Owners of private pools want the floor, walls and waterline cleaned without standing over the job. They need a corded pool cleaning robot, with its power supply and a wheeled caddy that carries robot, supply and cable between shed and pool. One person lowers the robot in, lifts it out full of water and empties the debris on the poolside without tools. It must steer itself and meet walls without scraping its body. It lives outdoors in sun and chlorinated water and plugs into an ordinary European earthed socket.

This is a middle-priced product. The maker is a plastics moulder. Its mould slides move only in straight lines, and assembly is by hand with screwdrivers, with no plastic welding.

| Need | Target or limit |
|---|---|
| Yearly volume | 30,000 |
| Pool | up to 12 × 6 m, 5 m deep; supply 3 m back from the middle of a long side |
| Cleaning cycle | 2.5 h |
| Water filtered | at least 15 m³/h |
| Debris | at least 2 litres; grains from 60 µm |
| Robot without handle | at most 520 × 460 × 290 mm, 12.5 kg |
| Lift at the robot's handle | 200 N |
| Complete set on caddy | at most 1,150 mm high, 20 kg |
| Caddy footprint | at most 750 × 500 mm |
| Pull at the caddy's handle | 100 N |
| Supply | 100–250 V AC, at most 180 W while cleaning, IP54 |
| Voltage in the water | at most 30 V DC |

# The design

**What the pool and the poolside ask**

In the water the robot must weigh almost nothing; on the way out it hangs from its handle with 200 N. At 5 m the water presses with 0.05 MPa on everything sealed. On land, the caddy's worst case is a 100 N pull at the top of its handle.

**Design decisions**

1. **Tracks, one motor a side.** Four wheels of the brushes' size would leave 300 mm on each flank with nothing that grips when the robot crosses the edge of a step. A track bears along the 384 mm between the brush axes. Two drives steer by their difference in speed; one common drive could not.

2. **The brushes are the wheels.** Each track runs from a central pulley, under two guide rollers and round toothed gears on the front and rear brushes. A separate brush motor would add a shaft seal and 0.83 kg, which then needs up to 0.8 litre more float. Each brush is split into halves on a common 8 mm axle, because the tracks turn at different speeds. The pitch radii are 24 mm at the pulley and 36 mm at the brush: 100 rpm becomes 67 rpm, and the track runs at 2π × 0.024 × 100 = 15 m/min. The brushes reach 468 mm overall and stand about 10 mm before the body, so they or the tracks round their ends meet a wall first up to about 40° off square. At flatter angles the side covers touch, 24 mm outside the tracks; corner rollers to hold them off aren't in the model yet.

3. **A faster third brush in the middle.** The pulley's 16 teeth drive 24, and a second stage of 26 drives 13, so this brush turns at 133 rpm. Its fingers reach 0.5 mm below the floor line and bend there. The gears are acetal with 0.3 mm backlash, for sand.

4. **Pump in the centre, a basket at each end.** With one basket and the pump moved 91 mm off centre, one pair of brushes would take (192 + 91) / 384 = 74 % of the jet's push. A central pump loads both ends alike. A filter opened from below would mean turning over 11 kg, so two lids open upward and the baskets lift out, without tools. Between their panels they hold about 2 × 1.35 = 2.7 litres. Soft sleeves over the inlets keep debris in when the pump stops.

5. **Flow.** At 15 m³/h, water passes the two inlets at about 1.4 m/s and the impeller's 3,670 mm² annulus at 1.1 m/s. The blades rise 18 mm in 105 degrees, or 62 mm a turn; at 2,800 rpm that is 2.9 m/s, which leaves room for slip and filter resistance. The motor gives 0.24 N m × 293 rad/s = 70 W.

6. **One dry box.** Three separately sealed motors would each need a case and a cable entry. One PBT-GF30 box holds both gearmotors, the pump motor and the board behind three shaft seals, twelve sealing screws, one socket and one gasket. At 5 m the water presses the lid shut with 0.05 × 81 × 252 = 1,020 N; nine ribs stiffen it. The 3 mm gasket cord lies in a 2.3 mm groove, a squeeze of 23 %.

7. **Drive torque.** Climbing at half speed takes about 1 N of weight and 0.8 N of water drag: 1.8 × 0.024 / 2 = 0.02 N m a side, plus the cable. Each gearmotor gives 2.5 N m rated and 5 N m peak; the rest is for stretched tracks, brushes and jams. A slotted stainless hexagon pin floats on the motor's shaft and runs in a ball bearing outside the pulley, so small misalignment does not load the seal.

8. **Floats to balance 11 kg.** Closed-cell foam fills the flanks and the handle's pods, but alone it would leave a flooded weight of about 0.5 kg, or 5 N. Two blocks on studs under the shell's deck, over the brushes, add 0.47 litre; less their own weight they lift 0.47 × 0.85 × 9.8 = 3.9 N. The flooded weight is so estimated at about 1 N. Vents let air out; two rubber flaps in the floor let water out on lifting.

9. **A handle that lifts and floats.** Two ASA arms join an oval extruded grip. Each pivot carries 100 N at a 24.5 mm lever from the arm: 2,450 N mm / 261 mm³ = 9 MPa at the boss's root. Ribs lead this moment into the arm's walls.

10. **An aluminium column on a moulded caddy.** The column is 76 × 20 mm with 1.5 mm walls. In polypropylene the same section would bend about 380 mm under 100 N at 673 mm; in aluminium it bends 7 mm. Stress at the upper bolt holes is 67,300 / 1,506 = 45 MPa. Spacers keep the bolts from crushing it. With a wheel bearing on its tread's outer edge, the 10 mm stainless axle sees 86 N × 66 mm / 98 mm³ = 58 MPa.

11. **Power through a long cable.** The farthest corner lies √(6² + 9²) = 10.8 m away, plus 5 m down: 15.8 m. The cable is 18 m long, with two 1.5 mm² cores of 0.42 Ω together. All motors at rated load need 7.2 A × 24 V = 173 W, so 6.3 A at 30 V with 2.7 V lost. The potted module gives 7.5 A. A swivel takes out twist, and a split clamp on the shell takes the cable's pull.

**Making 30,000 a year**

- Injection moulding for housings, gears and caddy, generally with 3 or 2.5 mm walls. Snap barbs are placed where cavity or core can reach them; side holes use straight slides.
- ASA for the robot's sunlit covers, polypropylene for the caddy, PC-ABS V0 round the mains.
- TPU tracks moulded endless, 1 % short, and stretched on.
- Brush skins, valves and gaskets pressed in rubber or silicone.
- Column and grip cut from extrusions; axles from ground rod; hexagon pins turned from bar.
- Bought: motors, shaft seals, bearings, filter panels, power module, connectors, swivel, screws.

**Wires and cable**

The plug passes through the shell's 32 mm entry before the clamp closes. Leads in the motor box and supply have 80 mm of slack for opening. There is no encoder or brake; motor current shows a stall, and a gyroscope gives heading and shows when the robot tips up onto a wall.

**Assembly and service**

1. Fit seals, motors and board; close the box; fit the impeller.
2. Screw the box into the chassis on two locating pins.
3. Add hexagon pins, third brush, gears, pulleys and rollers.
4. Fit the main brushes, stretch on the tracks, then add flanges, holders and gear covers.
5. Plug in the cable; push the two floats up into the shell; fit shell, clamp and grille.
6. Hook the side covers up behind the shell and screw them from below.
7. Add filters, lids and handle.
8. Build the caddy, hang the supply, set the robot on its rests and coil the cable.

For service, the side covers come off first, then gear covers and holders; the dry box stays shut. Nothing is welded, but nuts need a spanner, and seals, bearings and cross pins a hand press; the maker must be asked whether these are allowed.

**Check against the brief**

| Target | Verdict |
|---|---|
| 30,000 a year | process suits it; tooling not costed, nor the pieces: both must be, to show a middle price |
| Pool reach | met: 15.8 m needed, 18 m fitted |
| 5 m depth | to be tested for leaks |
| 2.5 h cycle | to be tested |
| Floor, walls, waterline | climbing on the jet alone needs a friction of 0.39 at half speed, before the cable's pull; to be tested |
| 15 m³/h | to be tested with clean and loaded filters |
| Debris | volume met: 2.7 litres; 60 µm missed, as the 50 µm panels and the baskets' caps seat on their frames without a seal; each panel needs a soft lip round its edge, each cap a soft ring beneath, against frame and deck. Still to be worked out are a ring that seals where the cap laps the deck by only 1.9 mm, and by 0.9 mm at the notch for the basket's key, a squeeze that the cap's two snap hooks can hold, and how ring and lips meet at the windows' upper corners |
| Body clear of walls | missed at flat angles until corner rollers are added |
| Robot size | met: 468 × 414 × 258 mm, over the cable clamp |
| Robot mass | met: 11 kg, estimated |
| 200 N lift | 9 MPa at the pivot boss; whole handle to be tested |
| Set height | met: about 1,015 mm |
| Set mass | met: 15.5 kg estimated, 17.5 kg with the wet cable |
| Footprint | met: 657 × 416 mm, cable aside |
| 100 N caddy pull | column met: 45 MPa, some 135 MPa at the holes' edges, against a yield of 170 MPa; joints to be tested |
| 100–250 V AC | met by the module; its CEE 7/7 plug fits German and French earthed sockets |
| 180 W while cleaning | to be tested: about 4 A × 30 V / 0.94 = 128 W expected, 160 W at the board's limit |
| IP54 | to be tested |
| 30 V DC | not shown: 30 V is nominal; the module must be ordered to stay within it, tolerance and ripple included, and isolated from the mains |
| Sun, chlorinated water | not shown: polypropylene and PC-ABS need UV-stabilised grades; acetal, TPU and NBR must be aged in pool water |

Climbing is the main risk. At 15 m³/h the jet pushes with only 4.2 kg/s × 1.1 m/s = 4.6 N; suction under the belly must supply the rest of the grip. At full speed and without the shell's floats the tracks would have 5 + 3 = 8 N to pull, and on the jet alone would need a friction of 8 / 4.6 = 1.7, which wet tiles don't give. The floats leave 1 N of weight, and on walls the board halves the tracks' speed, which leaves 3 / 4 = 0.8 N of drag: together they bring this to 1.8 / 4.6 = 0.39 before the cable's pull. At the waterline, each 0.1 litre that rises clear adds about 1 N, which must be worked out too. The floats must be trimmed once the first robot has been weighed in water; the slower climb takes time from the cycle. With all motors at rated load the mains draw is about 202 W, above the cleaning limit. The board therefore slows the pump to keep the cable at 5 A, or 5 × 30 / 0.94 = 160 W, at some cost in flow; the rest is for the display and a lower efficiency at 100 V. The caddy's nose may give an estimated 13 mm when tilted with the robot aboard; its stress and creep must be worked out, and its ribs deepened if they fall short. The handle locks square to the travel, so waterline steering rests on the two drives alone.

The model that follows lacks the filters' lips and rings and the corner rollers, and its release must wait for them.

design.py (build123d, millimetres) builds the pieces and their assembly, and ends with product, the parts list, where each made piece names the folder of its shop programs. Its other words: bodies: what moves as one, the first standing still; joins: how the copies of a body hold; joints: a tree, each at 0 in the pose drawn; stops: copies that meet at the end of a range; couples: gears, screws, belts and cables; cables: drawn only; order: each copy with the way it comes from, and how far; show: about six seconds of the product at work; limbs: a latch, tab or flap that bends as part of its piece; carries: the load of its use; yearly: how many are made in a year; spec: the ratings, loads, sizes and flows of such a product; drives: what moves each axis. Part 1 of 4:

FILE: design.py
"""Corded, tracked pool cleaning robot with three brushes, parked on its caddy with supply and floating cable."""

import functools
import math

from build123d import *


# ---------------------------------------------------------------- general
WALL = 3  # chassis, shell, covers and caddy
THIN = 2.5  # lids, handle, supply case, small mouldings
RIB = 1.8
DRAFT = 1
FINE = 0.6  # draft of bosses, bores and teeth
SHUT = 3  # lean of the faces on which cavity and core shut
SEAM = 0.4  # gap between covers
PLAY = 0.3  # moulded running fits, on the diameter
PILOT = {2.9: 2.3, 3.5: 2.8, 4.2: 3.4, 4.8: 3.9}  # cored holes for thread-forming screws
CLEAR = {2.9: 3.4, 3.5: 4.2, 4.2: 5, 4.8: 5.6}
BOSS_D = 9

# ---------------------------------------------------------------- robot: x along its travel, z = 0 under its tracks
ROBOT_X, ROBOT_Z = 324, 108  # where it stands on the caddy
ROBOT = Pos(ROBOT_X, 0, ROBOT_Z)
SIDE = Plane.XZ  # sketches on a flank: x, z, and the distance from the middle as height
END = Plane.YZ  # sketches across: y, z, and x as height
PLAN = Plane.XY

# body skin: height, half length, half width, fullness of the plan
SKIN = [(14, 221, 222, 7), (30, 230, 229, 7), (52, 236, 238, 5.6), (80, 231, 238, 4.1), (98, 223, 221, 3.9), (114, 209, 210.5, 4.1),
        (131, 192, 200, 4.6), (146, 187, 190, 5), (170, 184, 185, 5), (186, 180, 183, 5), (196, 171, 177, 4.9), (201, 162, 167, 4.7),
        (205, 153, 151, 4.5), (218, 122, 120, 3.8), (230, 82, 82, 3), (238, 30, 30, 2.5)]
FLANK = 207  # flat of the side covers
COVER_LOW, COVER_TOP, COVER_IN = 26, 170, 125  # lower edge, upper seam, seam on the ends
SKIRT_LOW = 96  # lower edge of the shell over the brushes
SKIRT_RIBS = (101, 106, 111, 116)
STRIP = 44.5  # half width of the bridge between the lids
WELL = [(STRIP, -152, 4), (155, -152, 75), (155, 152, 75), (STRIP, 152, 4)]
WELL_TOP, DECK = 204, 175
LID_GAP = 0.9
HINGE_X, HINGE_Y, HINGE_Z, HINGE_PIN, HINGE_T = 138, 40, 204.5, 4, 4.4
HINGE_SCREW_X, HINGE_SCREW_Y, CLIP_X, CLIP_W = 121, 28, 134, 12
LID_OPEN, LID_REST = 90, WELL_TOP + 6
LATCH_Y, LATCH_W, LATCH_Z, LATCH_BARB, LATCH_FLEX = 22, 16, 211, 1.2, 4.5
SHELL_SCREWS = [(x, y) for x in (-143, 143) for y in (-95, 95)]
GRILLE = [(0, -62, 9), (58, 0, 40), (0, 62, 9), (-58, 0, 40)]
GRILLE_Z, GRILLE_SCREW_Y, GRILLE_PIN_Y, DUCT_R, DUCT_LOW = 234, 46, -53.5, 35, 178
AIR_VENTS, VENT_D = [(x, y) for x in (-14, 14) for y in (-41, 41)], 3.5  # let the air out from under the bridge
STEP_X, STEP_Y, RIM_VENTS, RIM_VENT_Y = 46, 158, (-12, 12), 149  # shallow step over each handle slide, and slots that let the air out of the shell's rim
ENTRY_Y, ENTRY_Z, ENTRY_D = 80, 230, 32  # cable entry, which passes the plug
CLAMP_L, CLAMP_W, CLAMP_H, CLAMP_T, CLAMP_FOOT_X = 56, 38, 28, 3.6, 21.5
CLAMP_FEET = [(x, ENTRY_Y) for x in (-CLAMP_FOOT_X, CLAMP_FOOT_X)]
CLAMP_SCREW_Y, CLAMP_SCREW_Z, CLAMP_RIBS, CLAMP_BITE = 10.5, 13, (5, 10, 15, 20), 0.8
COVER_SCREWS, COVER_SCREW_Y = (86, 150), 190.6  # from below into the brush holders
COVER_TABS, COVER_TAB_Y, COVER_DROP = (74, 90), (180.9, 180.3), 4  # tabs that hook up behind the shell's rim

# chassis
TUB_X, TUB_Y, FLOOR = 136, 148, 12
TUNNEL = [(-31, 0, 0), (31, 0, 0), (28, 52, 16), (-28, 52, 16)]
INLET_X, INLET_Y, INLET_W, INLET_L = 91, 52, 16, 100
DRAIN_Y, DRAIN_D, DRAIN_STEM = -62, 62, 6
BOX_FEET = [(x, y) for x in (-52, 52) for y in (-84, 84)]
BOX_PINS, BOX_PIN_D = [(45.5, y) for y in (-124, 124)], 5  # both on one side, so that the motor unit goes in one way only
TRIM_STUDS = [(-104, 96), (104, 96), (-100, 140), (100, 140)]
SIDE_STUDS = [(-69, 41), (69, 41)]
HOLDER_SCREWS, HOLDER_TAIL, HOLDER_H = (102, 130), 78, 12.5
STUD_D, SPIGOT = 10, 1.5  # the studs' ends enter the holders and the gear covers, and locate them
TUNNEL_VENT_Y, GUARD_GAP, GUARD_ARC = 110, 0.7, 55

# track drive
BRUSH_X, BRUSH_Z, BRUSH_R = 192, 42, 42
TRACK_IN, TRACK_OUT, TRACK_BACK, LUG, LUGS = 159.5, 183.2, 3, 4.5, 46
TRACK_SLIM = 1.3  # by this the free track falls short of each wheel: it is stretched on by 1 %
FLANGE_IN, FLANGE_OUT, FLANGE_HEX, FLOOD_D = 183.7, 185.7, 11.5, 8  # the track's outer flange; holes that flood the brush tubes
PLATE_Y = 186  # inner face of the holders and the gear covers
MODULE, PULLEY_TEETH, BIG_TEETH, WHEEL_TEETH = 2.5, 16, 24, 24
MODULE_2, SMALL_TEETH, PINION_TEETH, SHIFT = 2, 26, 13, 0.3
BACKLASH = 0.3
PULLEY_R = MODULE * (PULLEY_TEETH + 2) / 2 + TRACK_BACK / 2  # to the track's pitch line
WHEEL_R = PULLEY_R * WHEEL_TEETH / PULLEY_TEETH
THIRD_Z = 23
THIRD_R = THIRD_Z + 0.5  # the third brush's fingers bend on the floor
COMPOUND_Z = THIRD_Z + MODULE_2 * (SMALL_TEETH + PINION_TEETH) / 2
PULLEY_Z = COMPOUND_Z + MODULE * (PULLEY_TEETH + BIG_TEETH) / 2
ROLLER_X, ROLLER_Z, ROLLER_R = 57, 102, 19
STAGE_Y, MID_Y = 159, 171  # between the two gear planes; web of pulley and rollers
HUB_IN, HUB_OUT = TUB_Y + 0.5, PLATE_Y - 0.5
HEX_AF, HEX_IN, HEX_BORE_D, HEX_BORE_L, JOURNAL_D, JOURNAL_EDGE, SHOULDER_D = 16, 134.5, 8.2, 11, 11.97, 0.5, 14
CROSS_PIN_D, CROSS_PIN_Y, DOG_SLOT, END_FLOAT = 4, 139.2, 4.2, 0.3  # dowel pin ISO 2338 in the motor's shaft
BEARING_BORE, BEARING_D, BEARING_W = 12, 21, 5  # ball bearing 6801
AXLE_D, AXLE_END, THIRD_AXLE_D, THIRD_AXLE_END, AXLE_EDGE = 8, 195, 6, 193, 0.8
TUBE_D, TUBE_END, CORE_D, CORE_END = 50, 156, 20, 143
SKIN_END, RING_END = 122, 150  # along a brush tube
RING_R, RING_BORE = BRUSH_R - 0.5, TUBE_D - 3  # stretched on, the soft rings lie flush with the fins
SIDE_FLOAT, SIDE_FLOAT_OUT = (56, 46), 184
TRIM_FLOAT, TRIM_FLOAT_OUT = [(82, 87, 4), (174, 87, 6), (122, 165, 8), (36, 165, 4), (36, 146, 4), (82, 122, 10)], 176
SHELL_FLOAT, SHELL_FLOAT_H = (141.5, 177, -85, 85, 4), 41  # over the brushes, clear of the hinge clips and the shell's screws
SHELL_STUDS, SHELL_STUD_L = [(151, y) for y in (-60, 60)], 25

# motor unit
BOX_X, BOX_Y, BOX_LOW, BOX_TOP, BOX_STEP, BOX_STEP_Y, BOX_WALL = 40.5, 125.5, 66, 160, 147, -42, 3.5
FLANGE_T, LID_T, GASKET_D = 4, 4, 3
LID_SCREWS = [(x, y) for x in (-46, 46) for y in (-112, -56, 0, 56, 112)] + [(x, y) for x in (-26, 26) for y in (-131, 131)]
MOTOR_Y, MOTOR_PCD, SHAFT_D, SHAFT_FLAT = BOX_Y - BOX_WALL, 42, 8, 7
SEAL_D, SEAL_W, SEAL_LEAD, MOTOR_PILOT = 22, 7, 0.8, 18  # rotary shaft seal 8 x 22 x 7
GEARMOTOR_D, GEARMOTOR_L, GEARMOTOR_SHAFT = 52, 82, 22
PUMP_D, PUMP_L, PUMP_Z = 62, 84, BOX_TOP - BOX_WALL
IMPELLER_Z, IMPELLER_H, IMPELLER_R, BLADE_TWIST = 180, 18, 33, 105
BOARD_Y, BOARD_Z, BOARD_W, BOARD_L, BOARD_T, BOARD_R = 77, 70, 68, 84, 1.6, 3
BOARD_HOLES = [(x, y) for x in (-29, 29) for y in (-37, 37)]
BOARD_PLUGS, PLUG_PITCH = {"J1": (27, 16), "J2": (-27, 16), "J3": (-27, -16), "J4": (27, -16)}, 3.96  # supply, left drive, right drive, pump; JST VH
SOCKET_Y, SOCKET_D, WASHER_T, WASHER_GAP = 67, 20, 1.5, 1.2  # sealing washers, free and squeezed

# filters
BASKET_W, BASKET_L, BASKET_FLOOR, BASKET_TOP = 64, 232, 22, DECK + WALL  # it hangs by its cap, which suction holds on the deck
KEY_X, KEY_END, GUIDE_TOP = 22, 123.5, 62  # a rib at one end keeps it from going in the wrong way round
PANEL_X, PANEL_T, PANEL_L = 24.1, 8, 223

# handle
PIVOT_X, PIVOT_Z, PIVOT_D, HANDLE_SWING = -52, 183, 10, 110
SLIDE = [(-69, COVER_TOP + SEAM, 5), (69, COVER_TOP + SEAM, 5), (67, 196, 13), (-67, 196, 13)]
SLIDE_BACK, SLIDE_FRONT, SLIDE_SCREW_X = 162, 185, 26
SEAT_IN, PIVOT_IN = 160.2, 159.7  # inner ends of a seat and of the pivot, which a washer and a screw keep in it
ARM = [(-40, 169, 11), (-42, 202, 60), (-80, 272, 250), (-184, 391, 50), (-290, 355, 3), (-290, 344, 3), (-226, 322, 90), (-174, 311, 50), (-108, 230, 250), (-66, 169, 11)]
ARM_PLAN = [(-300, -20, 0), (-280, 66, 0), (-277, 118, 110), (-254, 165, 55), (-184, 184, 200), (-100, 199, 250), (40, 208, 0), (40, -20, 0)]  # x, distance from the middle
POD_FRONT = [(-196, 280, 0), (-40, 110, 0), (30, 200, 0), (-122, 400, 0)]
POD_IN, POD_REAR, ARM_DEPTH = 66, -266, 15
TONGUE_X, TONGUE_Z, TONGUE_IN = -271.5, 349, 75  # holds the cover's tail
ARM_SCREWS = [(-98, 266), (-140, 316)]
GRIP_Z, GRIP_R, GRIP_PORT = 352, 11, 5
GRIP_END = 104  # deep in a socket of each pod
KNEE_IN, KNEE_L = 140, 70  # the arm deepens toward its pod
WEB_RISE, WEB_TOP = (21, 44), 150  # a web in the pod climbs between these distances from the grip, and runs out on the knee
PIVOT_BOSS_D, PIVOT_RIB_ANGLE, PIVOT_RIB_L = 14.6, 120, 30  # the pivot's boss, and its rib up the arm to the second cross rib, under the cover

# ---------------------------------------------------------------- caddy
CADDY_R, CADDY_IN, CADDY_W, CAP_R, CADDY_AXLE, SPOKES = 95, 164, 36, 74, 10, 5
CAP_STUD_R, CAP_STUD_D = 52, 6
CAP_HOOK_W, CAP_HOOK_Z = 8, 17
BASE_LOW, BASE_TOP, TONGUE_TOP = 37, 80, 110
BASE = [(50, -128, 0), (96, -150, 20), (128, -201, 22), (562, -208, 16), (562, 208, 16), (128, 201, 22), (96, 150, 20), (50, 128, 0)]
BASE_NOSE, BASE_SLOPE, BASE_CREASE, BASE_BEVEL = 34, 4, 58, 5
BASE_RIBS = [(0, 182), (25, 182), (49, 196), (66, 520), (90, 182)]  # from the tongue's rear screws under the deck: y and where each ends
BASE_GATE = (54, 0)  # a pip inside the tower, so that no gate stub lies under the robot
BASE_SCREWS = [(x, y) for x in (24, 56) for y in (-90, 90)]
RESTS = [(ROBOT_X + x, y) for x in (-85, 85) for y in (-122, 122)]
TOWER_FRONT, TOWER_BACK, TOWER_LOW, SHELF, BAY = 74, 14, 30, 148, 113
TOWER = [(-130, TOWER_LOW, 8), (130, TOWER_LOW, 8), (130, 307, 55), (48, 353, 110), (-48, 353, 110), (-130, 307, 55)]
TOWER_SIDE = [(-62, 90, 40), (4, 20, 0), (90, 20, 0), (90, 380, 0), (TOWER_BACK - 1, 380, 0), (TOWER_BACK - 1, 304, 12), (-62, 142, 50)]
HANGER_Y, HANGER_Z, FOOT_Y = 75, 313, 70
COLUMN_LEAN, COLUMN_W, COLUMN_T, COLUMN_R, COLUMN_WALL = 3, 76, 20, 7, 1.5
COLUMN = Pos(82, 0, 336) * Rot(0, COLUMN_LEAN, 0)  # on its rear face, z along it
COLUMN_LOW, COLUMN_TOP, PLUG_FRONT = -116, 389, 13.8
BOLT_Y, CLIP_HOLE_Z, NECK_SCREW_Z = 20, 83, 361
BOLTS = [(y, z) for z in (-12, -102) for y in (-BOLT_Y, BOLT_Y)]
LOOP_LEAN, LOOP_T = 21, 17
LOOP = Plane((104, 0, 813), x_dir=(0, -1, 0), z_dir=(-math.cos(math.radians(LOOP_LEAN)), 0, -math.sin(math.radians(LOOP_LEAN))))
LOOP_OUT = [(0, -2, 500), (166, 14, 58), (130, 210, 42), (0, 215, 900), (-130, 210, 42), (-166, 14, 58)]
LOOP_IN = [(-122, 86, 16), (122, 86, 16), (104, 180, 16), (-104, 180, 16)]
LOOP_SCREWS = [(-98, 60), (98, 60), (-84, 196), (84, 196)]
HOOK_SCREWS, NECK_PEGS, PEG_D = [(-25, 58), (25, 58)], [(-22, 28), (22, 28)], 8
ROOT_SCREWS = [(-56, 24), (56, 24)]  # from the front, beside the neck
HOOK_LOW, HOOK_TOP, HOOK_END, HOOK_Y, HOOK_IN, HOOK_LIP = 866, 893, 338, 72, 42, 928
HOOK_FOOT, HOOK_WALL = 836, 4.2

# ---------------------------------------------------------------- supply
CASE_HEAD = [(-111, 233, 12), (111, 233, 12), (111, 305, 30), (48, 360, 55), (-48, 360, 55), (-111, 305, 30)]
CASE_FOOT, CASE_FOOT_X = [(-106, SHELF, 7), (106, SHELF, 7), (107, 270, 7), (-107, 270, 7)], -58
CASE_SLOPE = [(-71, 273), (-25, 311)]  # the control panel's slope
CASE_SIDE = [(CASE_SLOPE[0][0], 130, 0), (30, 130, 0), (30, 380, 0), (-9, 380, 0), (*CASE_SLOPE[1], 25), (*CASE_SLOPE[0], 14)]
CASE_SPLIT, CASE_BACK, CASE_MEET, CASE_GAP, PARTITION_Z = 2, 13, -34, 0.3, 301
GROOVE_FLOOR, CASE_SEAL_H, CASE_SQUEEZE = 9, 3, 0.8  # the front's tongue presses the gasket into the back's groove
CASE_SCOOP, CASE_SCOOP_X = [(-54, 313, 7), (54, 313, 7), (54, 400, 7), (-54, 400, 7)], -13
CASE_GRIP = [(-44, 316, 6), (44, 316, 6), (36, 343, 10), (-36, 343, 10)]
CASE_SCREWS = [(y, z) for y in (-88, 0, 88) for z in (164, 284)]
PSU_X, PSU_Z, PSU_L, PSU_W, PSU_H, PSU_PLATE = -1.5, 216, 140, 84, 36, 2
PSU_HOLES = [(y, z) for y in (-76, 76) for z in (-28, 28)]
OUTLET_X, OUTLET_Z = -36, 260
KEY_PAD, DISPLAY_PAD = (-42, 28), (18, 78)  # middle and width along the panel
PAD_H = 32
CABLE_D = 11


# ================================================================ modelling helpers
def slope(degrees):
    return math.tan(math.radians(degrees))


def polar(r, degrees, about=(0, 0)):
    return about[0] + r * math.cos(math.radians(degrees)), about[1] + r * math.sin(math.radians(degrees))


def rect(x0, x1, y0, y1, r=0):
    return [(x0, y0, r), (x1, y0, r), (x1, y1, r), (x0, y1, r)]


def centred(w, h, r=0, x=0, y=0):
    return rect(x - w / 2, x + w / 2, y - h / 2, y + h / 2, r)


def outline(corners, inset=0, z=0, on=PLAN):
    """A closed outline through corners (x, y, radius), moved inward by inset."""
    points = [Vector(x, y, z) for x, y, _ in corners]
    hand = math.copysign(1, sum(a.cross(b).Z for a, b in zip(points, points[1:] + points[:1])))
    turns = []
    for k, (p, (_, _, r)) in enumerate(zip(points, corners)):
        a, b = (p - points[k - 1]).normalized(), (points[(k + 1) % len(points)] - p).normalized()
        angle = math.atan2(a.cross(b).Z, a.dot(b)) * hand
        p += Vector(-a.Y - b.Y, a.X + b.X) * (hand * inset / (1 + a.dot(b)))
        reach = max(r - math.copysign(1, angle) * inset, 0.4) * math.tan(abs(angle) / 2) if r else 0
        turns.append((p - a * reach, a, p + b * reach))
    edges = []
    for (start, way, end), following in zip(turns, turns[1:] + turns[:1]):
        if (end - start).length > 1e-6:
            edges.append(Edge.make_tangent_arc(start, way, end))
        edges.append(Edge.make_line(end, following[0]))
    return Wire(edges).moved(on.location)


def round_end(solid, on, z, radius):
    """The solid with the edges of its face at height z rounded."""
    rim = [e for e in solid.edges() if all(abs(on.to_local_coords(e @ t).Z - z) < 1e-4 for t in (0, 0.5, 1))]
    return solid.fillet(radius, rim) if radius else solid


def prism(corners, z0, z1, draft=0, inset=0, on=PLAN, edge=0):
    """An extrusion from z0, where it has its size, to z1, narrowing by the draft; edge rounds that end."""
    foot = outline(corners, inset, z0, on)
    if draft:
        solid = Solid.make_loft([foot, outline(corners, inset + abs(z1 - z0) * slope(draft), z1, on)], ruled=True)
    else:
        solid = Solid.extrude(Face(foot), on.z_dir * (z1 - z0))
    return round_end(solid, on, z1, edge)


def block(x0, x1, y0, y1, z0, z1):
    return prism(rect(x0, x1, y0, y1), z0, z1)


def peg(d, z0, z1, draft=0, at=(0, 0), on=PLAN):
    """A round boss or hole of diameter d at z0, narrowing toward z1 by the draft."""
    seat = Plane(on.from_local_coords((*at, z0)), x_dir=on.x_dir, z_dir=on.z_dir * math.copysign(1, z1 - z0))
    height = abs(z1 - z0)
    if draft:
        return Solid.make_cone(d / 2, d / 2 - height * slope(draft), height, seat)
    return Solid.make_cylinder(d / 2, height, seat)


def pilot(screw, mouth, floor, at, on=PLAN, reach=None):
    """A cored hole for a thread-forming screw, with its size at half its depth, or at half the screw's reach in a deep one."""
    return peg(PILOT[screw] + (reach or abs(floor - mouth)) * slope(FINE), mouth, floor, FINE, at, on)


def running_bore(d, z0, waist, z1):
    """A bore for an axle of that size, drafted both ways from its waist."""
    r = (d + PLAY - 0.1) / 2
    return turned([(0, z0), (r + (waist - z0) * slope(FINE), z0), (r, waist), (r + (z1 - waist) * slope(FINE), z1), (0, z1)])


def turned(profile):
    """A body of revolution about z through (radius, z) or (radius, z, corner radius)."""
    return Solid.revolve(Face(outline([(*p, 0)[:3] for p in profile], on=Plane.XZ)), 360, Axis.Z)


def around(solid, count, start=0):
    return [solid.rotate(Axis.Z, start + 360 * k / count) for k in range(count)]


def cut(*tools):
    add(list(tools), mode=Mode.SUBTRACT)


def keep(tool):
    add(tool, mode=Mode.INTERSECT)


def common(a, b):
    return Compound(a.intersect(b).solids())


def round_rear(solid, radius):
    """The solid with the rim of all that faces -x rounded."""
    edges = [e for f in solid.faces() if abs(f.normal_at().Y) < 1e-6 and f.normal_at().X < -0.1 for e in f.edges()]
    return solid.fillet(radius, [e for e in edges if edges.count(e) == 1])


def even(rows, count):
    """Rows at even steps along smooth curves that pass through the given ones without overshoot."""
    steps = [math.dist(a[:3], b[:3]) for a, b in zip(rows, rows[1:])]
    rates = [[(v - u) / h for u, v in zip(a, b)] for a, b, h in zip(rows, rows[1:], steps)]
    slopes = [rates[0], *([2 * p * q / (p + q) if p * q > 0 else 0 for p, q in zip(a, b)] for a, b in zip(rates, rates[1:])), rates[-1]]
    out = []
    for i in range(count):
        s, k = i * sum(steps) / (count - 1), 0
        while k < len(steps) - 1 and s > steps[k]:
            s, k = s - steps[k], k + 1
        t, h = s / steps[k], steps[k]
        out.append([(1 + 2 * t) * (1 - t) ** 2 * a + t * (1 - t) ** 2 * h * p + t * t * (3 - 2 * t) * b + t * t * (t - 1) * h * q
                    for a, b, p, q in zip(rows[k], rows[k + 1], slopes[k], slopes[k + 1])])
    return out


def plan_points(z, a, b, n, count=40):
    ways = [polar(1, 90 + 360 * k / count) for k in range(count)]
    return [Vector(c, s) / (abs(c / a) ** n + abs(s / b) ** n) ** (1 / n) + Vector(0, 0, z) for c, s in ways]


def loop_through(points):
    return Wire([Edge.make_spline(points, periodic=True, parameters=list(range(len(points) + 1)))])


@functools.cache
def skin(wall=0):
    """The robot's body as one smooth solid, or the room that a wall of that thickness leaves in it."""
    grid = [plan_points(*row) for row in even(SKIN, 36)]
    rings = []
    for i, ring in enumerate(grid):
        below, above = grid[max(i - 1, 0)], grid[min(i + 1, len(grid) - 1)]
        normals = [(ring[(k + 1) % len(ring)] - ring[k - 1]).cross(above[k] - below[k]).normalized() for k in range(len(ring))]
        points = [p - n * wall for p, n in zip(ring, normals)]
        if i in (0, len(grid) - 1):
            points = [Vector(p.X, p.Y, ring[0].Z - wall) for p in points]
        rings.append(loop_through(points))
    return Solid.make_loft(rings)


def gear_outline(module, teeth, z, shift=0, inset=0):
    """Involute teeth of 20 degrees, the first on +x."""
    pitch, alpha = module * teeth / 2, math.radians(20)
    base, tip, root = pitch * math.cos(alpha), pitch + module * (1 + shift) - inset, pitch - module * (1.25 - shift) - inset
    half = (module * (math.pi / 2 + 2 * shift * math.tan(alpha)) - BACKLASH / 2) / (2 * pitch) + math.tan(alpha) - alpha - inset / base

    def flank(r, middle, hand):
        roll = math.acos(min(base / r, 1))
        return Vector(*polar(r, middle + hand * math.degrees(half - math.tan(roll) + roll)), z)

    edges = []
    for k in range(teeth):
        a, b = 360 * k / teeth, 360 * (k + 1) / teeth
        radii = (root, (root + tip) / 2, tip)
        edges += [Edge.make_three_point_arc(*(flank(r, a, -1) for r in radii)), Edge.make_line(flank(tip, a, -1), flank(tip, a, 1)),
                  Edge.make_three_point_arc(*(flank(r, a, 1) for r in radii[::-1])), Edge.make_line(flank(root, a, 1), flank(root, b, -1))]
    return Wire(edges)


def gear(module, teeth, z0, z1, shift=0):
    return Solid.make_loft([gear_outline(module, teeth, z0, shift), gear_outline(module, teeth, z1, shift, abs(z1 - z0) * slope(FINE))], ruled=True)


def stadium(w, h, x=0, y=0):
    return centred(w, h, min(w, h) / 2 - 0.05, x, y)


def hexagon(across_flats):
    return [(*polar(across_flats / math.sqrt(3), 60 * k), 0) for k in range(6)]


# ================================================================ robot: shell, lids and covers
def well(inset=0, floor=DECK + WALL):
    """The hollow under the front lid; a negative inset gives the outside of its wall."""
    return prism(WELL, floor, 250, -DRAFT, inset + (WELL_TOP - floor) * slope(DRAFT))


def clip_holes(z0, z1):
    return [prism(centred(CLIP_W + 0.2, HINGE_T + 0.3, 0, CLIP_X, y), z0, z1) for y in (-HINGE_Y, HINGE_Y)]


def latch_pockets():
    """Open from below, so that the core forms the edges that the lid's barbs catch under."""
    return [prism(rect(STRIP - 2.2, STRIP + 0.9, y - LATCH_W / 2 + 0.6, y + LATCH_W / 2 - 0.6), DECK - 1, LATCH_Z, FINE) for y in (-LATCH_Y, LATCH_Y)]


def suction_walls():
    """Close the room between shell and tub, so that the pump draws through the inlets: at the tub's corners, the bridge's ends and behind the latches."""
    rim = centred(2 * TUB_X - 1, 2 * TUB_Y - 0.4, 7)
    corners = prism(rim, DECK, 240, -FINE).cut(prism(rim, DECK - 1, 241, FINE, RIB), block(-100, 100, -200, 200, 0, 300), block(-200, 200, -115, 115, 0, 300))
    half = [prism(rect(1 - STRIP, STRIP - 1, TUB_Y - 2.8 - RIB, TUB_Y - 2.8), DECK, 240, -FINE)]
    half += [prism(rect(STRIP - 3.9, STRIP - 1, y - LATCH_W / 2 - 1.4, y + LATCH_W / 2 + 1.4), DECK, 245, -FINE) for y in (-LATCH_Y, LATCH_Y)]
    return [*corners.solids(), *(s for wall in half for s in around(wall, 2))]


def cover_seam(gap=0):
    """The seam between shell and side cover, seen from the end: low on the end, at its corner, beyond the flank."""
    corner, lean = COVER_TOP + gap - (SLIDE_FRONT - COVER_IN) * slope(SHUT), slope(SHUT)
    return [(gap - COVER_IN + (corner - SKIRT_LOW) * lean, SKIRT_LOW, 0), (gap - COVER_IN, corner, 0), (-FLANK - 40, corner + (FLANK + 40 - COVER_IN) * lean, 0)]


def flank_notches():
    seam = cover_seam(SEAM)
    below_seam = prism([*seam, (seam[2][0], 0, 0), (seam[0][0] + SKIRT_LOW * slope(SHUT), 0, 0)], -300, 300, on=END)
    return [*around(below_seam, 2), *around(prism([(-69.6, 150, 0), (69.6, 150, 0), (69.6, 176, 0), (67.4, 196.4, 13), (-67.4, 196.4, 13), (-69.6, 176, 0)], 156, 200, on=SIDE), 2)]


def slide_steps(depth):
    return around(prism(rect(-STEP_X, STEP_X, STEP_Y, 200, 6), 190, 210, -DRAFT, 0.9 - depth).cut(skin(depth)), 2)


def entry_pad():
    return stadium(CLAMP_L + 1.4, CLAMP_W + 1.4, 0, ENTRY_Y)


def entry_room(wall):
    """The hollow under the cable clamp's seat."""
    return prism(entry_pad(), ENTRY_Z - wall, 216, -5, wall)


def deck_opening():
    """Guides a filter basket, with notches for its cap's hooks and for its key."""
    low, top = DECK - 1, DECK + WALL + 1
    return [prism(centred(BASKET_W + 1.2, BASKET_L + 1.2, 5, INLET_X), low, top), prism(centred(32, BASKET_L + 10, 1, INLET_X), low, top),
            prism(rect(INLET_X + KEY_X - 2.2, INLET_X + KEY_X + 2.2, 100, KEY_END + 0.6, 1), low, top)]


def make_shell():
    with BuildPart() as shell:
        add(skin())
        for z, *row in (min(even(SKIN, 400), key=lambda r: abs(r[0] - level)) for level in SKIRT_RIBS):
            step = Solid.make_loft([loop_through(plan_points(z + rise, row[0] - 0.5 - rise * slope(3), *row[1:])) for rise in (0, 2.2)], ruled=True)
            add(common(step, block(-300, 300, -108, 108, 0, 200)))  # ribs across the skirts
        cut(block(-300, 300, -300, 300, 0, SKIRT_LOW), *flank_notches())
        cut(*slide_steps(0.9))
        add(prism(entry_pad(), ENTRY_Z, 217, -5))
        room = skin(WALL).fuse(entry_room(WALL))
        room = room.cut(*around(well(-THIN, DECK), 2), prism(GRILLE, 240, GRILLE_Z - WALL, DRAFT, -1.5), prism(entry_pad(), 240, ENTRY_Z - WALL, DRAFT, -THIN),
                        *(peg(BOSS_D, 240, GRILLE_Z - 15, FINE, (0, y)) for y in (-GRILLE_SCREW_Y, GRILLE_SCREW_Y)), *(peg(BOSS_D, 240, ENTRY_Z - 14, FINE, p) for p in CLAMP_FEET))
        cut(room.cut(*suction_walls()))
        cut(*around(well(), 2))
        cut(prism(GRILLE, GRILLE_Z, 245, -DRAFT, -SEAM), prism(entry_pad(), ENTRY_Z, 245, -5, -0.1))
        add(peg(4.4, GRILLE_Z - 1, GRILLE_Z + WALL, 2, (0, GRILLE_PIN_Y)))  # locates the grille
        openings = [*deck_opening(), *clip_holes(DECK - 1, DECK + WALL + 1), *latch_pockets(), *(prism(stadium(14, 3, x, RIM_VENT_Y), 198, 210, -DRAFT) for x in RIM_VENTS)]
        cut(*(o.rotate(Axis.Z, turn) for o in openings for turn in (0, 180)))
        cut(peg(2 * DUCT_R + 6.6, GRILLE_Z - 5, 245), peg(ENTRY_D, ENTRY_Z - 5, 245, at=(0, ENTRY_Y)),
            *(pilot(3.5, GRILLE_Z + 1, GRILLE_Z - 13, (0, y)) for y in (-GRILLE_SCREW_Y, GRILLE_SCREW_Y)),
            *(pilot(3.5, ENTRY_Z + 1, ENTRY_Z - 12, p) for p in CLAMP_FEET), *(peg(VENT_D, GRILLE_Z - 5, 245, at=p) for p in AIR_VENTS),
            *(peg(CLEAR[4.2], DECK - 1, DECK + WALL + 1, at=p) for p in SHELL_SCREWS))
        add(around(prism(rect(STRIP - 1, STRIP + 8, 100, 102.4), DECK + 1, LID_REST, FINE), 2)
            + around(prism(rect(STRIP - 1, STRIP + 8, -102.4, -100), DECK + 1, LID_REST, FINE), 2))  # the lids shut on these
        for p in SHELL_STUDS:  # studs under the deck for the floats over the brushes
            add(around(peg(STUD_D, DECK + 1, DECK - SHELL_STUD_L, FINE, p), 2))
            cut(*around(peg(5, DECK - SHELL_STUD_L - 1, DECK - 0.2, FINE, p), 2))
    return shell.part


def make_shell_float():
    """Pushed up onto two studs; in the water it presses on the deck. The pair leaves the flooded robot a weight of some 1 N."""
    with BuildPart() as foam:
        add(prism(rect(*SHELL_FLOAT), DECK, DECK - SHELL_FLOAT_H, 1.5))
        cut(*(peg(STUD_D - 1.5, DECK + 1, DECK - SHELL_FLOAT_H - 1, at=p) for p in SHELL_STUDS))
    return foam.part


def make_filter_lid():
    """A finger in its notch lifts it: the ramps of two sprung barbs hold it shut."""
    edge, tip, low = STRIP + LID_GAP, STRIP - LATCH_BARB, LATCH_Z - 7
    bosses, seat = [(HINGE_SCREW_X, y) for y in (-HINGE_SCREW_Y, HINGE_SCREW_Y)], HINGE_Z + HINGE_T / 2
    with BuildPart() as lid:
        add(skin())
        keep(prism(WELL, 185, 250, 0, LID_GAP))
        feet = [prism(centred(6, 3, 0, STRIP + 5, y), 235, LID_REST, FINE) for y in (-101.2, 101.2)]
        cut(skin(THIN).cut(*feet, *(peg(7.8, 230, seat, FINE, p) for p in bosses), *(prism(rect(x - 11, x, y - 1.2, y + 1.2), 230, seat, FINE) for x, y in bosses)))
        scoop = Solid.make_loft([Wire([Edge.make_ellipse(a, b, Plane((STRIP, 0, z)))]) for a, b, z in ((72, 56, 205), (80, 64, 245))], ruled=True)
        cut(scoop.cut(skin(0.9)), prism(centred(32, 24, 7, STRIP), 220, 245))  # finger scoop and notch
        for y in (-LATCH_Y, LATCH_Y):
            tab = Solid.make_loft([outline(rect(edge + x0, edge + x1, y - w / 2, y + w / 2), z=z) for x0, x1, w, z in ((-0.3, 1.6, LATCH_W - 0.8, low), (0.1, 2.2, LATCH_W, 238))], ruled=True)
            ramp = [(edge + 0.5, low, 0), (edge + 0.5, LATCH_Z + 0.8, 0), (tip, LATCH_Z - 1, 0), (tip, LATCH_Z - 2.2, 0), (edge - 0.3, low, 0)]
            add([common(tab, skin(1.6)), prism(ramp, -y - LATCH_W / 2 + 2, -y + LATCH_W / 2 - 2, on=SIDE)])
        cut(*(pilot(3.5, HINGE_Z, HINGE_Z + 11.4, p) for p in bosses))
    return lid.part


def make_lid_hinge():
    """A bar under the lid, with a pin at each end."""
    end = HINGE_Y - HINGE_T / 2 - 0.4
    half = [(HINGE_X - 9, HINGE_SCREW_Y - 10, 4), (HINGE_SCREW_X - 12, HINGE_SCREW_Y - 5, 3), (HINGE_SCREW_X - 12, HINGE_SCREW_Y + 5, 3), (HINGE_SCREW_X, end, 6), (HINGE_X + 2.6, end, 0)]
    with BuildPart() as bar:
        add([prism(half + [(x, -y, r) for x, y, r in half[::-1]], HINGE_Z, HINGE_Z + hand * HINGE_T / 2, DRAFT) for hand in (-1, 1)])
        add([peg(HINGE_PIN, hand * (end - 6), hand * (HINGE_Y + 3.5), at=(HINGE_X, HINGE_Z), on=SIDE) for hand in (-1, 1)])
        cut(*(peg(CLEAR[3.5] - 0.4, HINGE_Z - 3, HINGE_Z + 3, at=(HINGE_SCREW_X, y)) for y in (-HINGE_SCREW_Y, HINGE_SCREW_Y)))
    return bar.part


def make_hinge_clip():
    """Snaps through the deck and carries a pin of the lid's hinge, whose axis is z; the open lid's tail leans on its post."""
    top, low, middle = DECK + WALL - HINGE_Z, DECK - HINGE_Z - 0.1, CLIP_X - HINGE_X
    leg = [(CLIP_W / 2 + x, y, r) for x, y, r in ((0, top, 0), (0, low, 0), (0.7, low, 0), (0.7, low - 0.6, 0), (-0.4, low - 4, 0), (-1.5, low - 4, 0), (-1.5, top + 3.5, 1.5))]
    heel = middle - CLIP_W / 2 - 1.4
    post = [(heel, top, 0), (heel, -13, 12), (-2.6, 3.5, 3), (3.5, 3.5, 3.5), (3.5, -2, 3), (-2.8, -13, 4), (-2.8, -17.4, 0), (3, -17.4, 6), (13, top + 2.5, 0), (13, top, 0)]
    with BuildPart() as clip:
        add(prism(post + [(middle + x, y, r) for x, y, r in leg] + [(middle - x, y, r) for x, y, r in leg[::-1]], -HINGE_T / 2, HINGE_T / 2, FINE))
        cut(peg(HINGE_PIN + PLAY - 0.1, -HINGE_T / 2, HINGE_T, -FINE))
    return clip.part


def make_outlet_grille():
    top = GRILLE_Z + WALL
    with BuildPart() as grille:
        add(prism(GRILLE, GRILLE_Z, top, 5))
        add(peg(2 * DUCT_R + 6, GRILLE_Z, DUCT_LOW, FINE))  # the impeller's duct
        cut(peg(2 * DUCT_R, DUCT_LOW, top, FINE))
        add(around(prism(rect(4, DUCT_R + 0.5, -1, 1), top, top - 9, 2), 12))
        add([turned([(r - 1, top), (r - 0.7, top - 9), (r + 0.7, top - 9), (r + 1, top)]) for r in (6, 15, 25)])
        cut(*(peg(CLEAR[3.5], GRILLE_Z - 1, top + 1, at=(0, y)) for y in (-GRILLE_SCREW_Y, GRILLE_SCREW_Y)), peg(4.6, GRILLE_Z - 1, top + 1, at=(0, GRILLE_PIN_Y)))
        cut(*(peg(VENT_D, GRILLE_Z - 1, top + 1, at=p) for p in AIR_VENTS))
    return grille.part


def clamp_bore():
    """The cable's way through the clamp: ribs that bite its jacket, and a bell mouth."""
    r = CABLE_D / 2
    ribs = [p for z in CLAMP_RIBS for p in ((r, z - 1.2), (r - CLAMP_BITE, z - 0.4), (r - CLAMP_BITE, z + 0.4), (r, z + 1.2))]
    return turned([(0, -1), (r + 1, -1), (r, 2), *ribs, (r, CLAMP_H - 5, 8), (r + 2.4, CLAMP_H + 1), (0, CLAMP_H + 1)])


def make_cable_clamp():
    """One of two like halves, which two screws draw shut on the cable and two hold down on the shell; z = 0 is its seat."""
    r, reach = CABLE_D / 2 + THIN, CLAMP_SCREW_Y + 4.5
    with BuildPart() as clamp:
        add(common(prism(stadium(CLAMP_L, CLAMP_W), -1, CLAMP_T + 1), prism(rect(-CLAMP_W, CLAMP_W, 0, CLAMP_T), 0, CLAMP_L / 2 + 1, FINE, on=END)))
        add(common(turned([(0, 1), (r, 1), (r, CLAMP_H - 5, 6), (r + 1.4, CLAMP_H + 1), (0, CLAMP_H + 1)]), prism(rect(-20, 20, 0, CLAMP_H), 0, 20, DRAFT, on=END)))
        add([prism(rect(-reach, reach, 1, CLAMP_SCREW_Z + 4.5, 2), 0, WALL, DRAFT, on=END), peg(7.6, 0, 11.5, DRAFT, (CLAMP_SCREW_Y, CLAMP_SCREW_Z), END)])
        cut(clamp_bore(), pilot(3.5, -1, 12.5, (CLAMP_SCREW_Y, CLAMP_SCREW_Z), END), peg(CLEAR[3.5] - 0.4, -1, WALL + 1, at=(-CLAMP_SCREW_Y, CLAMP_SCREW_Z), on=END))
        cut(peg(7.6, WALL, 12, -DRAFT, (-CLAMP_SCREW_Y, CLAMP_SCREW_Z), END), peg(CLEAR[3.5], -1, CLAMP_T + 1, at=(CLAMP_FOOT_X, 0)))
    return clamp.part


def cover_trim():
    """What is left of the skin for a side cover, seen from the end."""
    lower = [(-FLANK - 40, COVER_LOW - 0.6, 0), (WALL + 1 - FLANK, COVER_LOW, 0), (-PLATE_Y - 4, COVER_LOW + (FLANK - WALL - PLATE_Y - 5) * slope(SHUT), 0)]
    return prism([*cover_seam(), *lower, (-PLATE_Y - 1, SKIRT_LOW - 4, 12)], -300, 300, on=END)


def cover_tabs(out, inner, z0, z1, wider=0):
    """Two blocks along the shell's rim, from that far outside the tabs' outer faces to that far inside."""
    (x0, x1), (y0, y1), spread = COVER_TABS, COVER_TAB_Y, wider + (out + inner) * slope(SHUT)
    plan = [(x0 - spread, -y0 - out, 0), (x1 + spread, -y1 - out, 0), (x1 + wider, inner - y1, 0), (x0 - wider, inner - y0, 0)]
    heights = prism(rect(-100, 100, z0, z1), 195, 170, DRAFT, on=SIDE)
    return [common(prism([(hand * x, y, r) for x, y, r in plan], z0 - 2, z1 + 2), heights) for hand in (-1, 1)]


def tab_rebates(deeper=0):
    """Room for the shell's rim outside the tabs."""
    return cover_tabs(12, deeper, COVER_TOP - 0.6 - deeper, COVER_TOP + 10, 0.5)


def cover_holes():
    return [peg(CLEAR[4.2], COVER_LOW - 30, BRUSH_Z - HOLDER_H + 0.5, at=(hand * x, -COVER_SCREW_Y)) for x in COVER_SCREWS for hand in (-1, 1)]


def make_side_cover():
    """It goes on low and is pushed up, so that its tabs hook behind the shell; four screws from below hold it there."""
    lug_top = BRUSH_Z - HOLDER_H + (FLANK - 1.5 - PLATE_Y) * slope(DRAFT)
    with BuildPart() as cover:
        add(skin())
        keep(cover_trim())
        cut(block(-300, 300, -300, -FLANK, 0, 300))
        cut(skin(WALL).cut(block(-300, 300, -300, WALL - FLANK, 0, 300)))
        arch = [(-196, 10, 0), (196, 10, 0), (180, 34, 60), (80, 70, 330), (-80, 70, 330), (-180, 34, 60)]
        cut(prism(arch, FLANK + 0.2, FLANK - 0.9, 60, on=SIDE))  # shallow arch along the lower edge
        add([common(prism(centred(2.2, 20, 0, x, z), FLANK - 2, TRIM_FLOAT_OUT + 0.3, FINE, on=SIDE), skin(1.6)) for x, z in TRIM_STUDS])  # lean on the floats' studs
        add(cover_tabs(2.4, THIN, COVER_TOP - 5, COVER_TOP + COVER_DROP))
        add([prism(rect(hand * x - 7, hand * x + 7, COVER_LOW + 0.2, lug_top), FLANK - 1.5, PLATE_Y + 0.2, DRAFT, on=SIDE) for x in COVER_SCREWS for hand in (-1, 1)])
        cut(*tab_rebates(), *cover_holes())
    return cover.part


# ================================================================ robot: handle
def slide_bevel():
    """The pocket's rim leans in with the flank."""
    return prism([(-SLIDE_FRONT, 176, 0), (-SLIDE_FRONT + 7, 197, 0), (-SLIDE_FRONT - 2, 197, 0), (-SLIDE_FRONT - 2, 176, 0)], -80, 80, on=END)


def make_handle_slide():
    """The slotted pocket in the flank, with three seats for the handle's pivot."""
    floor = SLIDE_BACK + WALL
    with BuildPart() as slide:
        add(prism(SLIDE, SLIDE_FRONT, SLIDE_BACK, FINE, on=SIDE))
        cut(prism([(x, z, max(r, 10)) for x, z, r in SLIDE], SLIDE_FRONT, floor, FINE, 2.2, SIDE))
        cut(slide_bevel())
        for x in (PIVOT_X, 0, -PIVOT_X):
            add(peg(PIVOT_D + 5.5, SLIDE_BACK + 1, SEAT_IN, FINE, (x, PIVOT_Z), SIDE))
            cut(peg(PIVOT_D + PLAY - 0.1, floor + 1, SEAT_IN - 1, -FINE, (x, PIVOT_Z), SIDE))
        cut(*(peg(CLEAR[4.2], SLIDE_BACK - 1, floor + 1, at=(x, PIVOT_Z), on=SIDE) for x in (-SLIDE_SCREW_X, SLIDE_SCREW_X)))
    return slide.part


def arm_plan(inset):
    """All that lies inboard of the handle's outer face."""
    return prism([(x, -y, r) for x, y, r in ARM_PLAN], 100, 450, 0, inset)


def arm_prism(inset=0):
    return prism(ARM, POD_IN + inset, 215, -FINE, inset, SIDE)


def arm_knee(inset=0):
    """A wedge in the corner between arm and pod."""
    (x0, z0, _), (x1, z1, _) = POD_FRONT[0], POD_FRONT[3]
    across = Plane((x0, 0, z0), x_dir=(z1 - z0, 0, x0 - x1), z_dir=(x0 - x1, 0, z0 - z1))
    return prism([(-20, KNEE_IN - 13, 0), (KNEE_L + 20, KNEE_IN + 58, 0), (KNEE_L + 20, 230, 0), (-20, 230, 0)], -200, 50, 0, inset, across)


def arm_body(inset=0):
    """Arm and float pod, open outward; with an inset, the room in them."""
    scoop = common(prism(POD_FRONT, 40, 215, 2, -inset, SIDE), arm_plan(ARM_DEPTH - inset)).cut(arm_knee(inset))
    return arm_prism(inset).cut(scoop)


def grip_socket(wall=0):
    """The grip's seat in a pod; with a wall, its outside."""
    mouth = 2 * (GRIP_R + 0.05 + (GRIP_END - POD_IN) * slope(FINE) + wall)
    return prism(stadium(mouth + 2 * GRIP_PORT, mouth, grip_x(), GRIP_Z), POD_IN - 0.01 * (not wall), GRIP_END + wall, FINE, on=SIDE)


def pod_ribs(play=0):
    """Two webs in line with the handle's pull, which tie the socket to the pod's walls; the lower one climbs on to the knee."""
    middle = Pos(grip_x(), 0, GRIP_Z) * Rot(0, math.degrees(math.atan2(GRIP_Z - PIVOT_Z, PIVOT_X - grip_x())), 0)
    lower, upper = (prism(centred(180, 2.4 + 2 * play, 0, 0, z), POD_IN + 1 - 2 * play, top, FINE, on=SIDE) for z, top in ((-2, WEB_TOP + 1), (10, GRIP_END + play)))
    side = [(-80, -POD_IN, 0), (80, -POD_IN, 0), (80, -WEB_TOP, 0), (WEB_RISE[1], -WEB_TOP, 10), (WEB_RISE[0], -GRIP_END - WALL, 12), (-80, -GRIP_END - WALL, 0)]
    return [middle * common(lower, prism(side, -20, 20, 0, -play)).solid(), middle * upper]


def pivot_ribs():
    """The pivot's boss runs on through the arm's channel; a rib up the arm and two across it lead its moment into the channel's walls."""
    floor, top = SLIDE_FRONT, SLIDE_FRONT + ARM_DEPTH + 5
    plans = [rect(-30, PIVOT_RIB_L, -1, 1), *(centred(2, 70, 0, x) for x in (0, PIVOT_RIB_L))]
    place = SIDE.location * Pos(PIVOT_X, PIVOT_Z) * Rot(0, 0, PIVOT_RIB_ANGLE)
    return [place * peg(PIVOT_BOSS_D, floor, top, FINE), *(place * prism(plan, floor, top, FINE) for plan in plans)]


def screw_well(d, x, z, floor=0):
    return peg(d, 140, arm_face(x, ARM_DEPTH + 1.5) + floor, DRAFT, (x, z), SIDE)


def grip_x():
    """The grip lies against the column."""
    rear = (COLUMN * Pos(COLUMN_T + GRIP_R, 0, 0)).position
    return rear.X + (ROBOT_Z + GRIP_Z - rear.Z) * slope(COLUMN_LEAN) + GRIP_PORT - ROBOT_X


def arm_face(x, inset):
    """How far out the straight part of the arm's plan lies at x."""
    (x0, y0, _), (x1, y1, _) = ARM_PLAN[4:6]
    return y0 + (x - x0) * (y1 - y0) / (x1 - x0) - inset


def make_right_arm():
    pivot, shoulder = (PIVOT_X, PIVOT_Z), SLIDE_BACK + WALL + 0.4
    well = common(screw_well(14, *ARM_SCREWS[1], 8), arm_plan(ARM_DEPTH - THIN))
    with BuildPart() as arm:
        add(arm_body())
        keep(arm_plan(THIN))
        add([peg(PIVOT_BOSS_D, 190, shoulder, FINE, pivot, SIDE), peg(PIVOT_D, shoulder, PIVOT_IN, 0, pivot, SIDE)])
        add(peg(12, arm_face(ARM_SCREWS[0][0], ARM_DEPTH - 2), arm_face(ARM_SCREWS[0][0], ARM_DEPTH + 1.5), DRAFT, ARM_SCREWS[0], SIDE))
        cut(arm_body(THIN).cut(grip_socket(WALL), *pod_ribs(), *pivot_ribs(), well), grip_socket(), screw_well(9.4, *ARM_SCREWS[1]))
        cut(peg(9.1, 201, shoulder + 9, FINE, pivot, SIDE), pilot(4.2, PIVOT_IN - 1, shoulder + 10, pivot, SIDE))
        add(prism(centred(9, 6, 1.5, TONGUE_X, TONGUE_Z), POD_IN + 1, TONGUE_IN, DRAFT, on=SIDE))
        cut(prism(centred(5.3, 2, 0, TONGUE_X, TONGUE_Z), TONGUE_IN, POD_IN + 2, FINE, on=SIDE), *(peg(CLEAR[3.5], 160, 195, at=p, on=SIDE) for p in ARM_SCREWS))
        cut(*(peg(CLEAR[4.2], GRIP_END - 1, GRIP_END + 4, at=(grip_x() + x, GRIP_Z), on=SIDE) for x in (-GRIP_PORT, GRIP_PORT)))
    return arm.part


def make_right_arm_cover():
    with BuildPart() as cover:
        add(prism(ARM, POD_IN, 215, -FINE, 0.8, SIDE))
        keep(arm_plan(0))
        bosses = [peg(8, 215, 170, FINE, p, SIDE).cut(arm_plan(ARM_DEPTH - THIN)) for p in ARM_SCREWS]
        rib = prism(rect(TONGUE_X - 10, TONGUE_X + 2.5, TONGUE_Z - 0.85, TONGUE_Z + 0.85), TONGUE_IN + 0.4, 170, -FINE, on=SIDE)
        cut(arm_plan(THIN).cut(*bosses, rib, peg(8.9, 205, 187, FINE, (PIVOT_X, PIVOT_Z), SIDE)))
        add(prism(centred(5, 1.7, 0, TONGUE_X, TONGUE_Z), TONGUE_IN + 0.4, POD_IN + 2.6, FINE, on=SIDE))
        cut(*(pilot(3.5, arm_face(x, ARM_DEPTH), arm_face(x, THIN - 0.3), (x, z), SIDE) for x, z in ARM_SCREWS), peg(5, 186, 199.5, FINE, (PIVOT_X, PIVOT_Z), SIDE))
    return cover.part


def make_right_float():
    inset = THIN + 0.2
    with BuildPart() as foam:
        add(prism(ARM, POD_IN + THIN, 215, -FINE, inset, SIDE))
        cut(prism(POD_FRONT, 40, 216, 2, -inset, SIDE), prism(rect(-320, POD_REAR, 300, 400), 60, 216, FINE, on=SIDE))
        keep(arm_plan(inset))
        cut(grip_socket(WALL + 0.3), *pod_ribs(0.3), prism(centred(26, 13, 5, grip_x(), GRIP_Z), GRIP_END, GRIP_END + 8, 3, on=SIDE))  # room for socket, webs and screw heads
    return foam.part


def make_left_arm():
    return mirror(make_right_arm(), Plane.XZ)


def make_left_arm_cover():
    return mirror(make_right_arm_cover(), Plane.XZ)


def make_left_float():
    return mirror(make_right_float(), Plane.XZ)


def grip_section():
    """An oval tube with two screw ports."""
    with BuildSketch() as section:
        SlotCenterToCenter(2 * GRIP_PORT, 2 * GRIP_R)
        SlotCenterToCenter(2 * GRIP_PORT, 2 * GRIP_R - 5, mode=Mode.SUBTRACT)
        with Locations((-GRIP_PORT, 0), (GRIP_PORT, 0)):
            Rectangle(2, 2 * GRIP_R - 3)
            Circle(4)
            Circle(PILOT[4.2] / 2, mode=Mode.SUBTRACT)
    return section.sketch


def make_grip():
    section = grip_section()
    with BuildPart() as grip:
        extrude(section, amount=GRIP_END, both=True)
    return grip.part


# ================================================================ robot: chassis
def holder_pedestal(hand):
    """A box that joins the two studs of a brush holder."""
    section = centred(HOLDER_SCREWS[1] - HOLDER_SCREWS[0] + 7, 42, 4, hand * sum(HOLDER_SCREWS) / 2, BRUSH_Z)
    return prism(section, TUB_Y - 1, PLATE_Y, FINE, on=SIDE).cut(prism(section, TUB_Y - 2, PLATE_Y + 1, -FINE, 2.6, SIDE))


def track_guard():
    """A hood close over the lugs, which keeps the track's teeth in the pulley."""
    r, lean = PULLEY_R + TRACK_BACK / 2 + LUG - 0.1 + GUARD_GAP, (TRACK_OUT - TUB_Y) * slope(FINE)
    hood = turned([(r - lean / 2, TUB_Y - 1), (r + WALL, TUB_Y - 1), (r + WALL - lean, TRACK_OUT), (r + lean / 2, TRACK_OUT)])
    sector = prism([(0, 0, 0), (*polar(80, 90 - GUARD_ARC), 0), (*polar(80, 90 + GUARD_ARC), 0)], TUB_Y - 2, TRACK_OUT + 1, FINE)
    return SIDE.location * Pos(0, PULLEY_Z) * common(hood, sector).solid()


def flank_features():
    """Studs, pedestals and ribs on one flank, and their holes."""
    studs = [(x, ROLLER_Z, PLATE_Y + SPIGOT) for x in (-ROLLER_X, ROLLER_X)] + [(hand * x, BRUSH_Z, PLATE_Y + SPIGOT) for x in HOLDER_SCREWS for hand in (-1, 1)]
    studs += [(0, COMPOUND_Z, PLATE_Y)] + [(x, PIVOT_Z, SLIDE_BACK) for x in (-SLIDE_SCREW_X, SLIDE_SCREW_X)]
    floats = [(*p, SIDE_FLOAT_OUT) for p in SIDE_STUDS] + [(*p, TRIM_FLOAT_OUT) for p in TRIM_STUDS]
    solids = [peg(STUD_D, TUB_Y - 1, end, FINE, (x, z), SIDE) for x, z, end in studs + floats] + [holder_pedestal(hand) for hand in (-1, 1)] + [track_guard()]
    solids += [prism(rect(x - 1.2, x + 1.2, PIVOT_Z - 34, PIVOT_Z), TUB_Y - 1, SLIDE_BACK, FINE, on=SIDE) for x in (-SLIDE_SCREW_X, SLIDE_SCREW_X)]  # carry the handle's pull into the flank
    holes = [pilot(4.2, end + 1, TUB_Y - 0.2, (x, z), SIDE, 14) for x, z, end in studs] + [peg(5, end + 1, TUB_Y - 0.2, FINE, (x, z), SIDE) for x, z, end in floats]
    holes += [peg(HEX_AF + 3.5, TUB_Y - 7, TUB_Y + 1, at=(0, PULLEY_Z), on=SIDE), peg(CORE_D - 4.4, TUB_Y - 7, TUB_Y + 1, at=(0, THIRD_Z), on=SIDE)]
    return solids, holes

def basket_guides():
    """Ramps on the flanks, which centre a basket before its valve meets the inlet's collar."""
    face = BASKET_L / 2 - (BASKET_TOP - BASKET_FLOOR) * slope(FINE) + 0.5
    ramp = [(face - 0.1, FLOOR + 1, 0), (face + 0.3, GUIDE_TOP - 14, 0), (face + 8, GUIDE_TOP, 0), (TUB_Y - 2, GUIDE_TOP, 0), (TUB_Y - 2, FLOOR + 1, 0)]
    return [common(prism([(hand * y, z, r) for y, z, r in ramp], 0, TUB_X, on=END), prism(centred(2.4, 300, 0, INLET_X), FLOOR, GUIDE_TOP + 1, FINE)) for hand in (-1, 1)]


def inlet_collar():
    """Its tapered end finds the valve's sleeve, which it stretches a little."""
    plan, top = centred(INLET_W + 5.2, INLET_L + 5.2, 5.4, INLET_X, INLET_Y), BASKET_FLOOR + 6
    return Solid.make_loft([outline(plan, inset, z) for inset, z in ((0, FLOOR + 1), (0.2, top - 5), (1.7, top))], ruled=True)


def tub_inside(z):
    """How far out the inner face of a flank lies at height z."""
    return TUB_Y - 2.3 - (DECK - z) * slope(FINE)


def tub_room(grow=0):
    """The tub's hollow, or that much more."""
    room = prism(centred(2 * (TUB_X - WALL), 2 * tub_inside(DECK), 6), DECK, FLOOR + WALL - grow, FINE, -grow, edge=2.5 + grow)
    return room.cut(prism(TUNNEL, -200, 200, 0, grow - WALL, SIDE))


def make_chassis():
    inner = tub_inside(DECK)
    with BuildPart() as chassis:
        add(round_end(prism(centred(2 * TUB_X, 2 * TUB_Y + 30), DECK, FLOOR, FINE), PLAN, FLOOR, 5.5))
        keep(block(-200, 200, -TUB_Y, TUB_Y, 0, 200))
        cut(prism(TUNNEL, -CORE_END - 1, CORE_END + 1, on=SIDE).cut(*around(prism([(CORE_END + 0.6, 0, 0), (160, 0, 0), (160, 60, 0), (CORE_END, 60, 0)], -50, 50, on=END), 2)))
        cut(tub_room())
        solids, holes = flank_features()
        ear = prism([(inner, DECK, 0), (TUB_Y, DECK, 0), (TUB_Y, 192, 0), (inner + 0.2, 192, 0)], -38, 38, on=END).cut(
            *around(prism([(38, DECK, 0), (45, DECK, 0), (45, 193, 0), (35, 193, 0)], -160, 160, on=SIDE), 2))
        add([s.rotate(Axis.Z, turn) for s in (*solids, ear) for turn in (0, 180)])
        for x, y in SHELL_SCREWS:  # lugs that the shell is screwed to
            add([peg(BOSS_D + 0.6, DECK, DECK - 18, FINE, (x, y)), prism(centred(8, 2.4, 0, x - math.copysign(5, x), y), DECK, DECK - 17, FINE)])
            cut(pilot(4.2, DECK + 1, DECK - 16, (x, y)))
        for p in BOX_FEET:  # posts for the motor unit, cored from below
            add([peg(14, FLOOR + 1, 46, FINE, p), peg(BOSS_D + 0.6, 45, BOX_LOW - LID_T, FINE, p)])
            cut(peg(9, FLOOR - 1, 43, FINE, p), pilot(4.2, BOX_LOW, 42, p))
        for p in BOX_PINS:  # pins that locate it
            seat, tip, r = BOX_LOW - LID_T - 0.5, BOX_LOW + FLANGE_T + 1.5, BOX_PIN_D / 2
            add([peg(10.6, FLOOR + 1, seat, FINE, p), Pos(*p) * turned([(0, seat), (r + 0.05, seat), (r - 0.04, tip - 1), (r - 0.8, tip), (0, tip)])])
            cut(peg(5.6, FLOOR - 1, seat - WALL, FINE, p))
        add([s.rotate(Axis.Z, turn) for s in (inlet_collar(), *basket_guides()) for turn in (0, 180)])
        holes += [prism(centred(INLET_W, INLET_L, 3, INLET_X, INLET_Y), FLOOR - 1, BASKET_FLOOR + 7, DRAFT), peg(DRAIN_STEM, FLOOR - 1, FLOOR + 4, at=(INLET_X, DRAIN_Y))]
        holes += [peg(13, FLOOR - 1, FLOOR + 4, at=polar(18, 60 * k, (INLET_X, DRAIN_Y))) for k in range(6)]
        holes += [peg(VENT_D, TUNNEL[2][1] - 1, TUNNEL[2][1] + WALL + 1, at=(0, TUNNEL_VENT_Y))]  # lets the air out of the third brush's tunnel
        cut(*(h.rotate(Axis.Z, turn) for h in holes for turn in (0, 180)))
    return chassis.part


def make_drain_valve():
    """A flap that suction keeps shut and that lets the water out when the robot is lifted; z = 0 is the floor's underside."""
    r = DRAIN_STEM / 2
    with BuildPart() as valve:
        add(turned([(0, -2.2), (8, -2.2), (DRAIN_D / 2, -1.2), (DRAIN_D / 2, 0), (r, 0), (r, WALL), (r + 0.7, WALL), (r + 0.7, WALL + 0.6), (r - 1, WALL + 3), (0, WALL + 3)]))
    return valve.part


# ================================================================ robot: track drive; z is the distance from the robot's middle
TRACK_WHEELS = [((0, PULLEY_Z - TRACK_SLIM), PULLEY_R), ((-ROLLER_X, ROLLER_Z + TRACK_SLIM), -ROLLER_R - LUG - TRACK_BACK / 2), ((TRACK_SLIM - BRUSH_X, BRUSH_Z), WHEEL_R),
                ((BRUSH_X - TRACK_SLIM, BRUSH_Z), WHEEL_R), ((ROLLER_X, ROLLER_Z + TRACK_SLIM), -ROLLER_R - LUG - TRACK_BACK / 2)]  # the free track's bends
TOOTH = (5.2, 2.4, 2.6)  # the track's inner teeth: root, tip, height
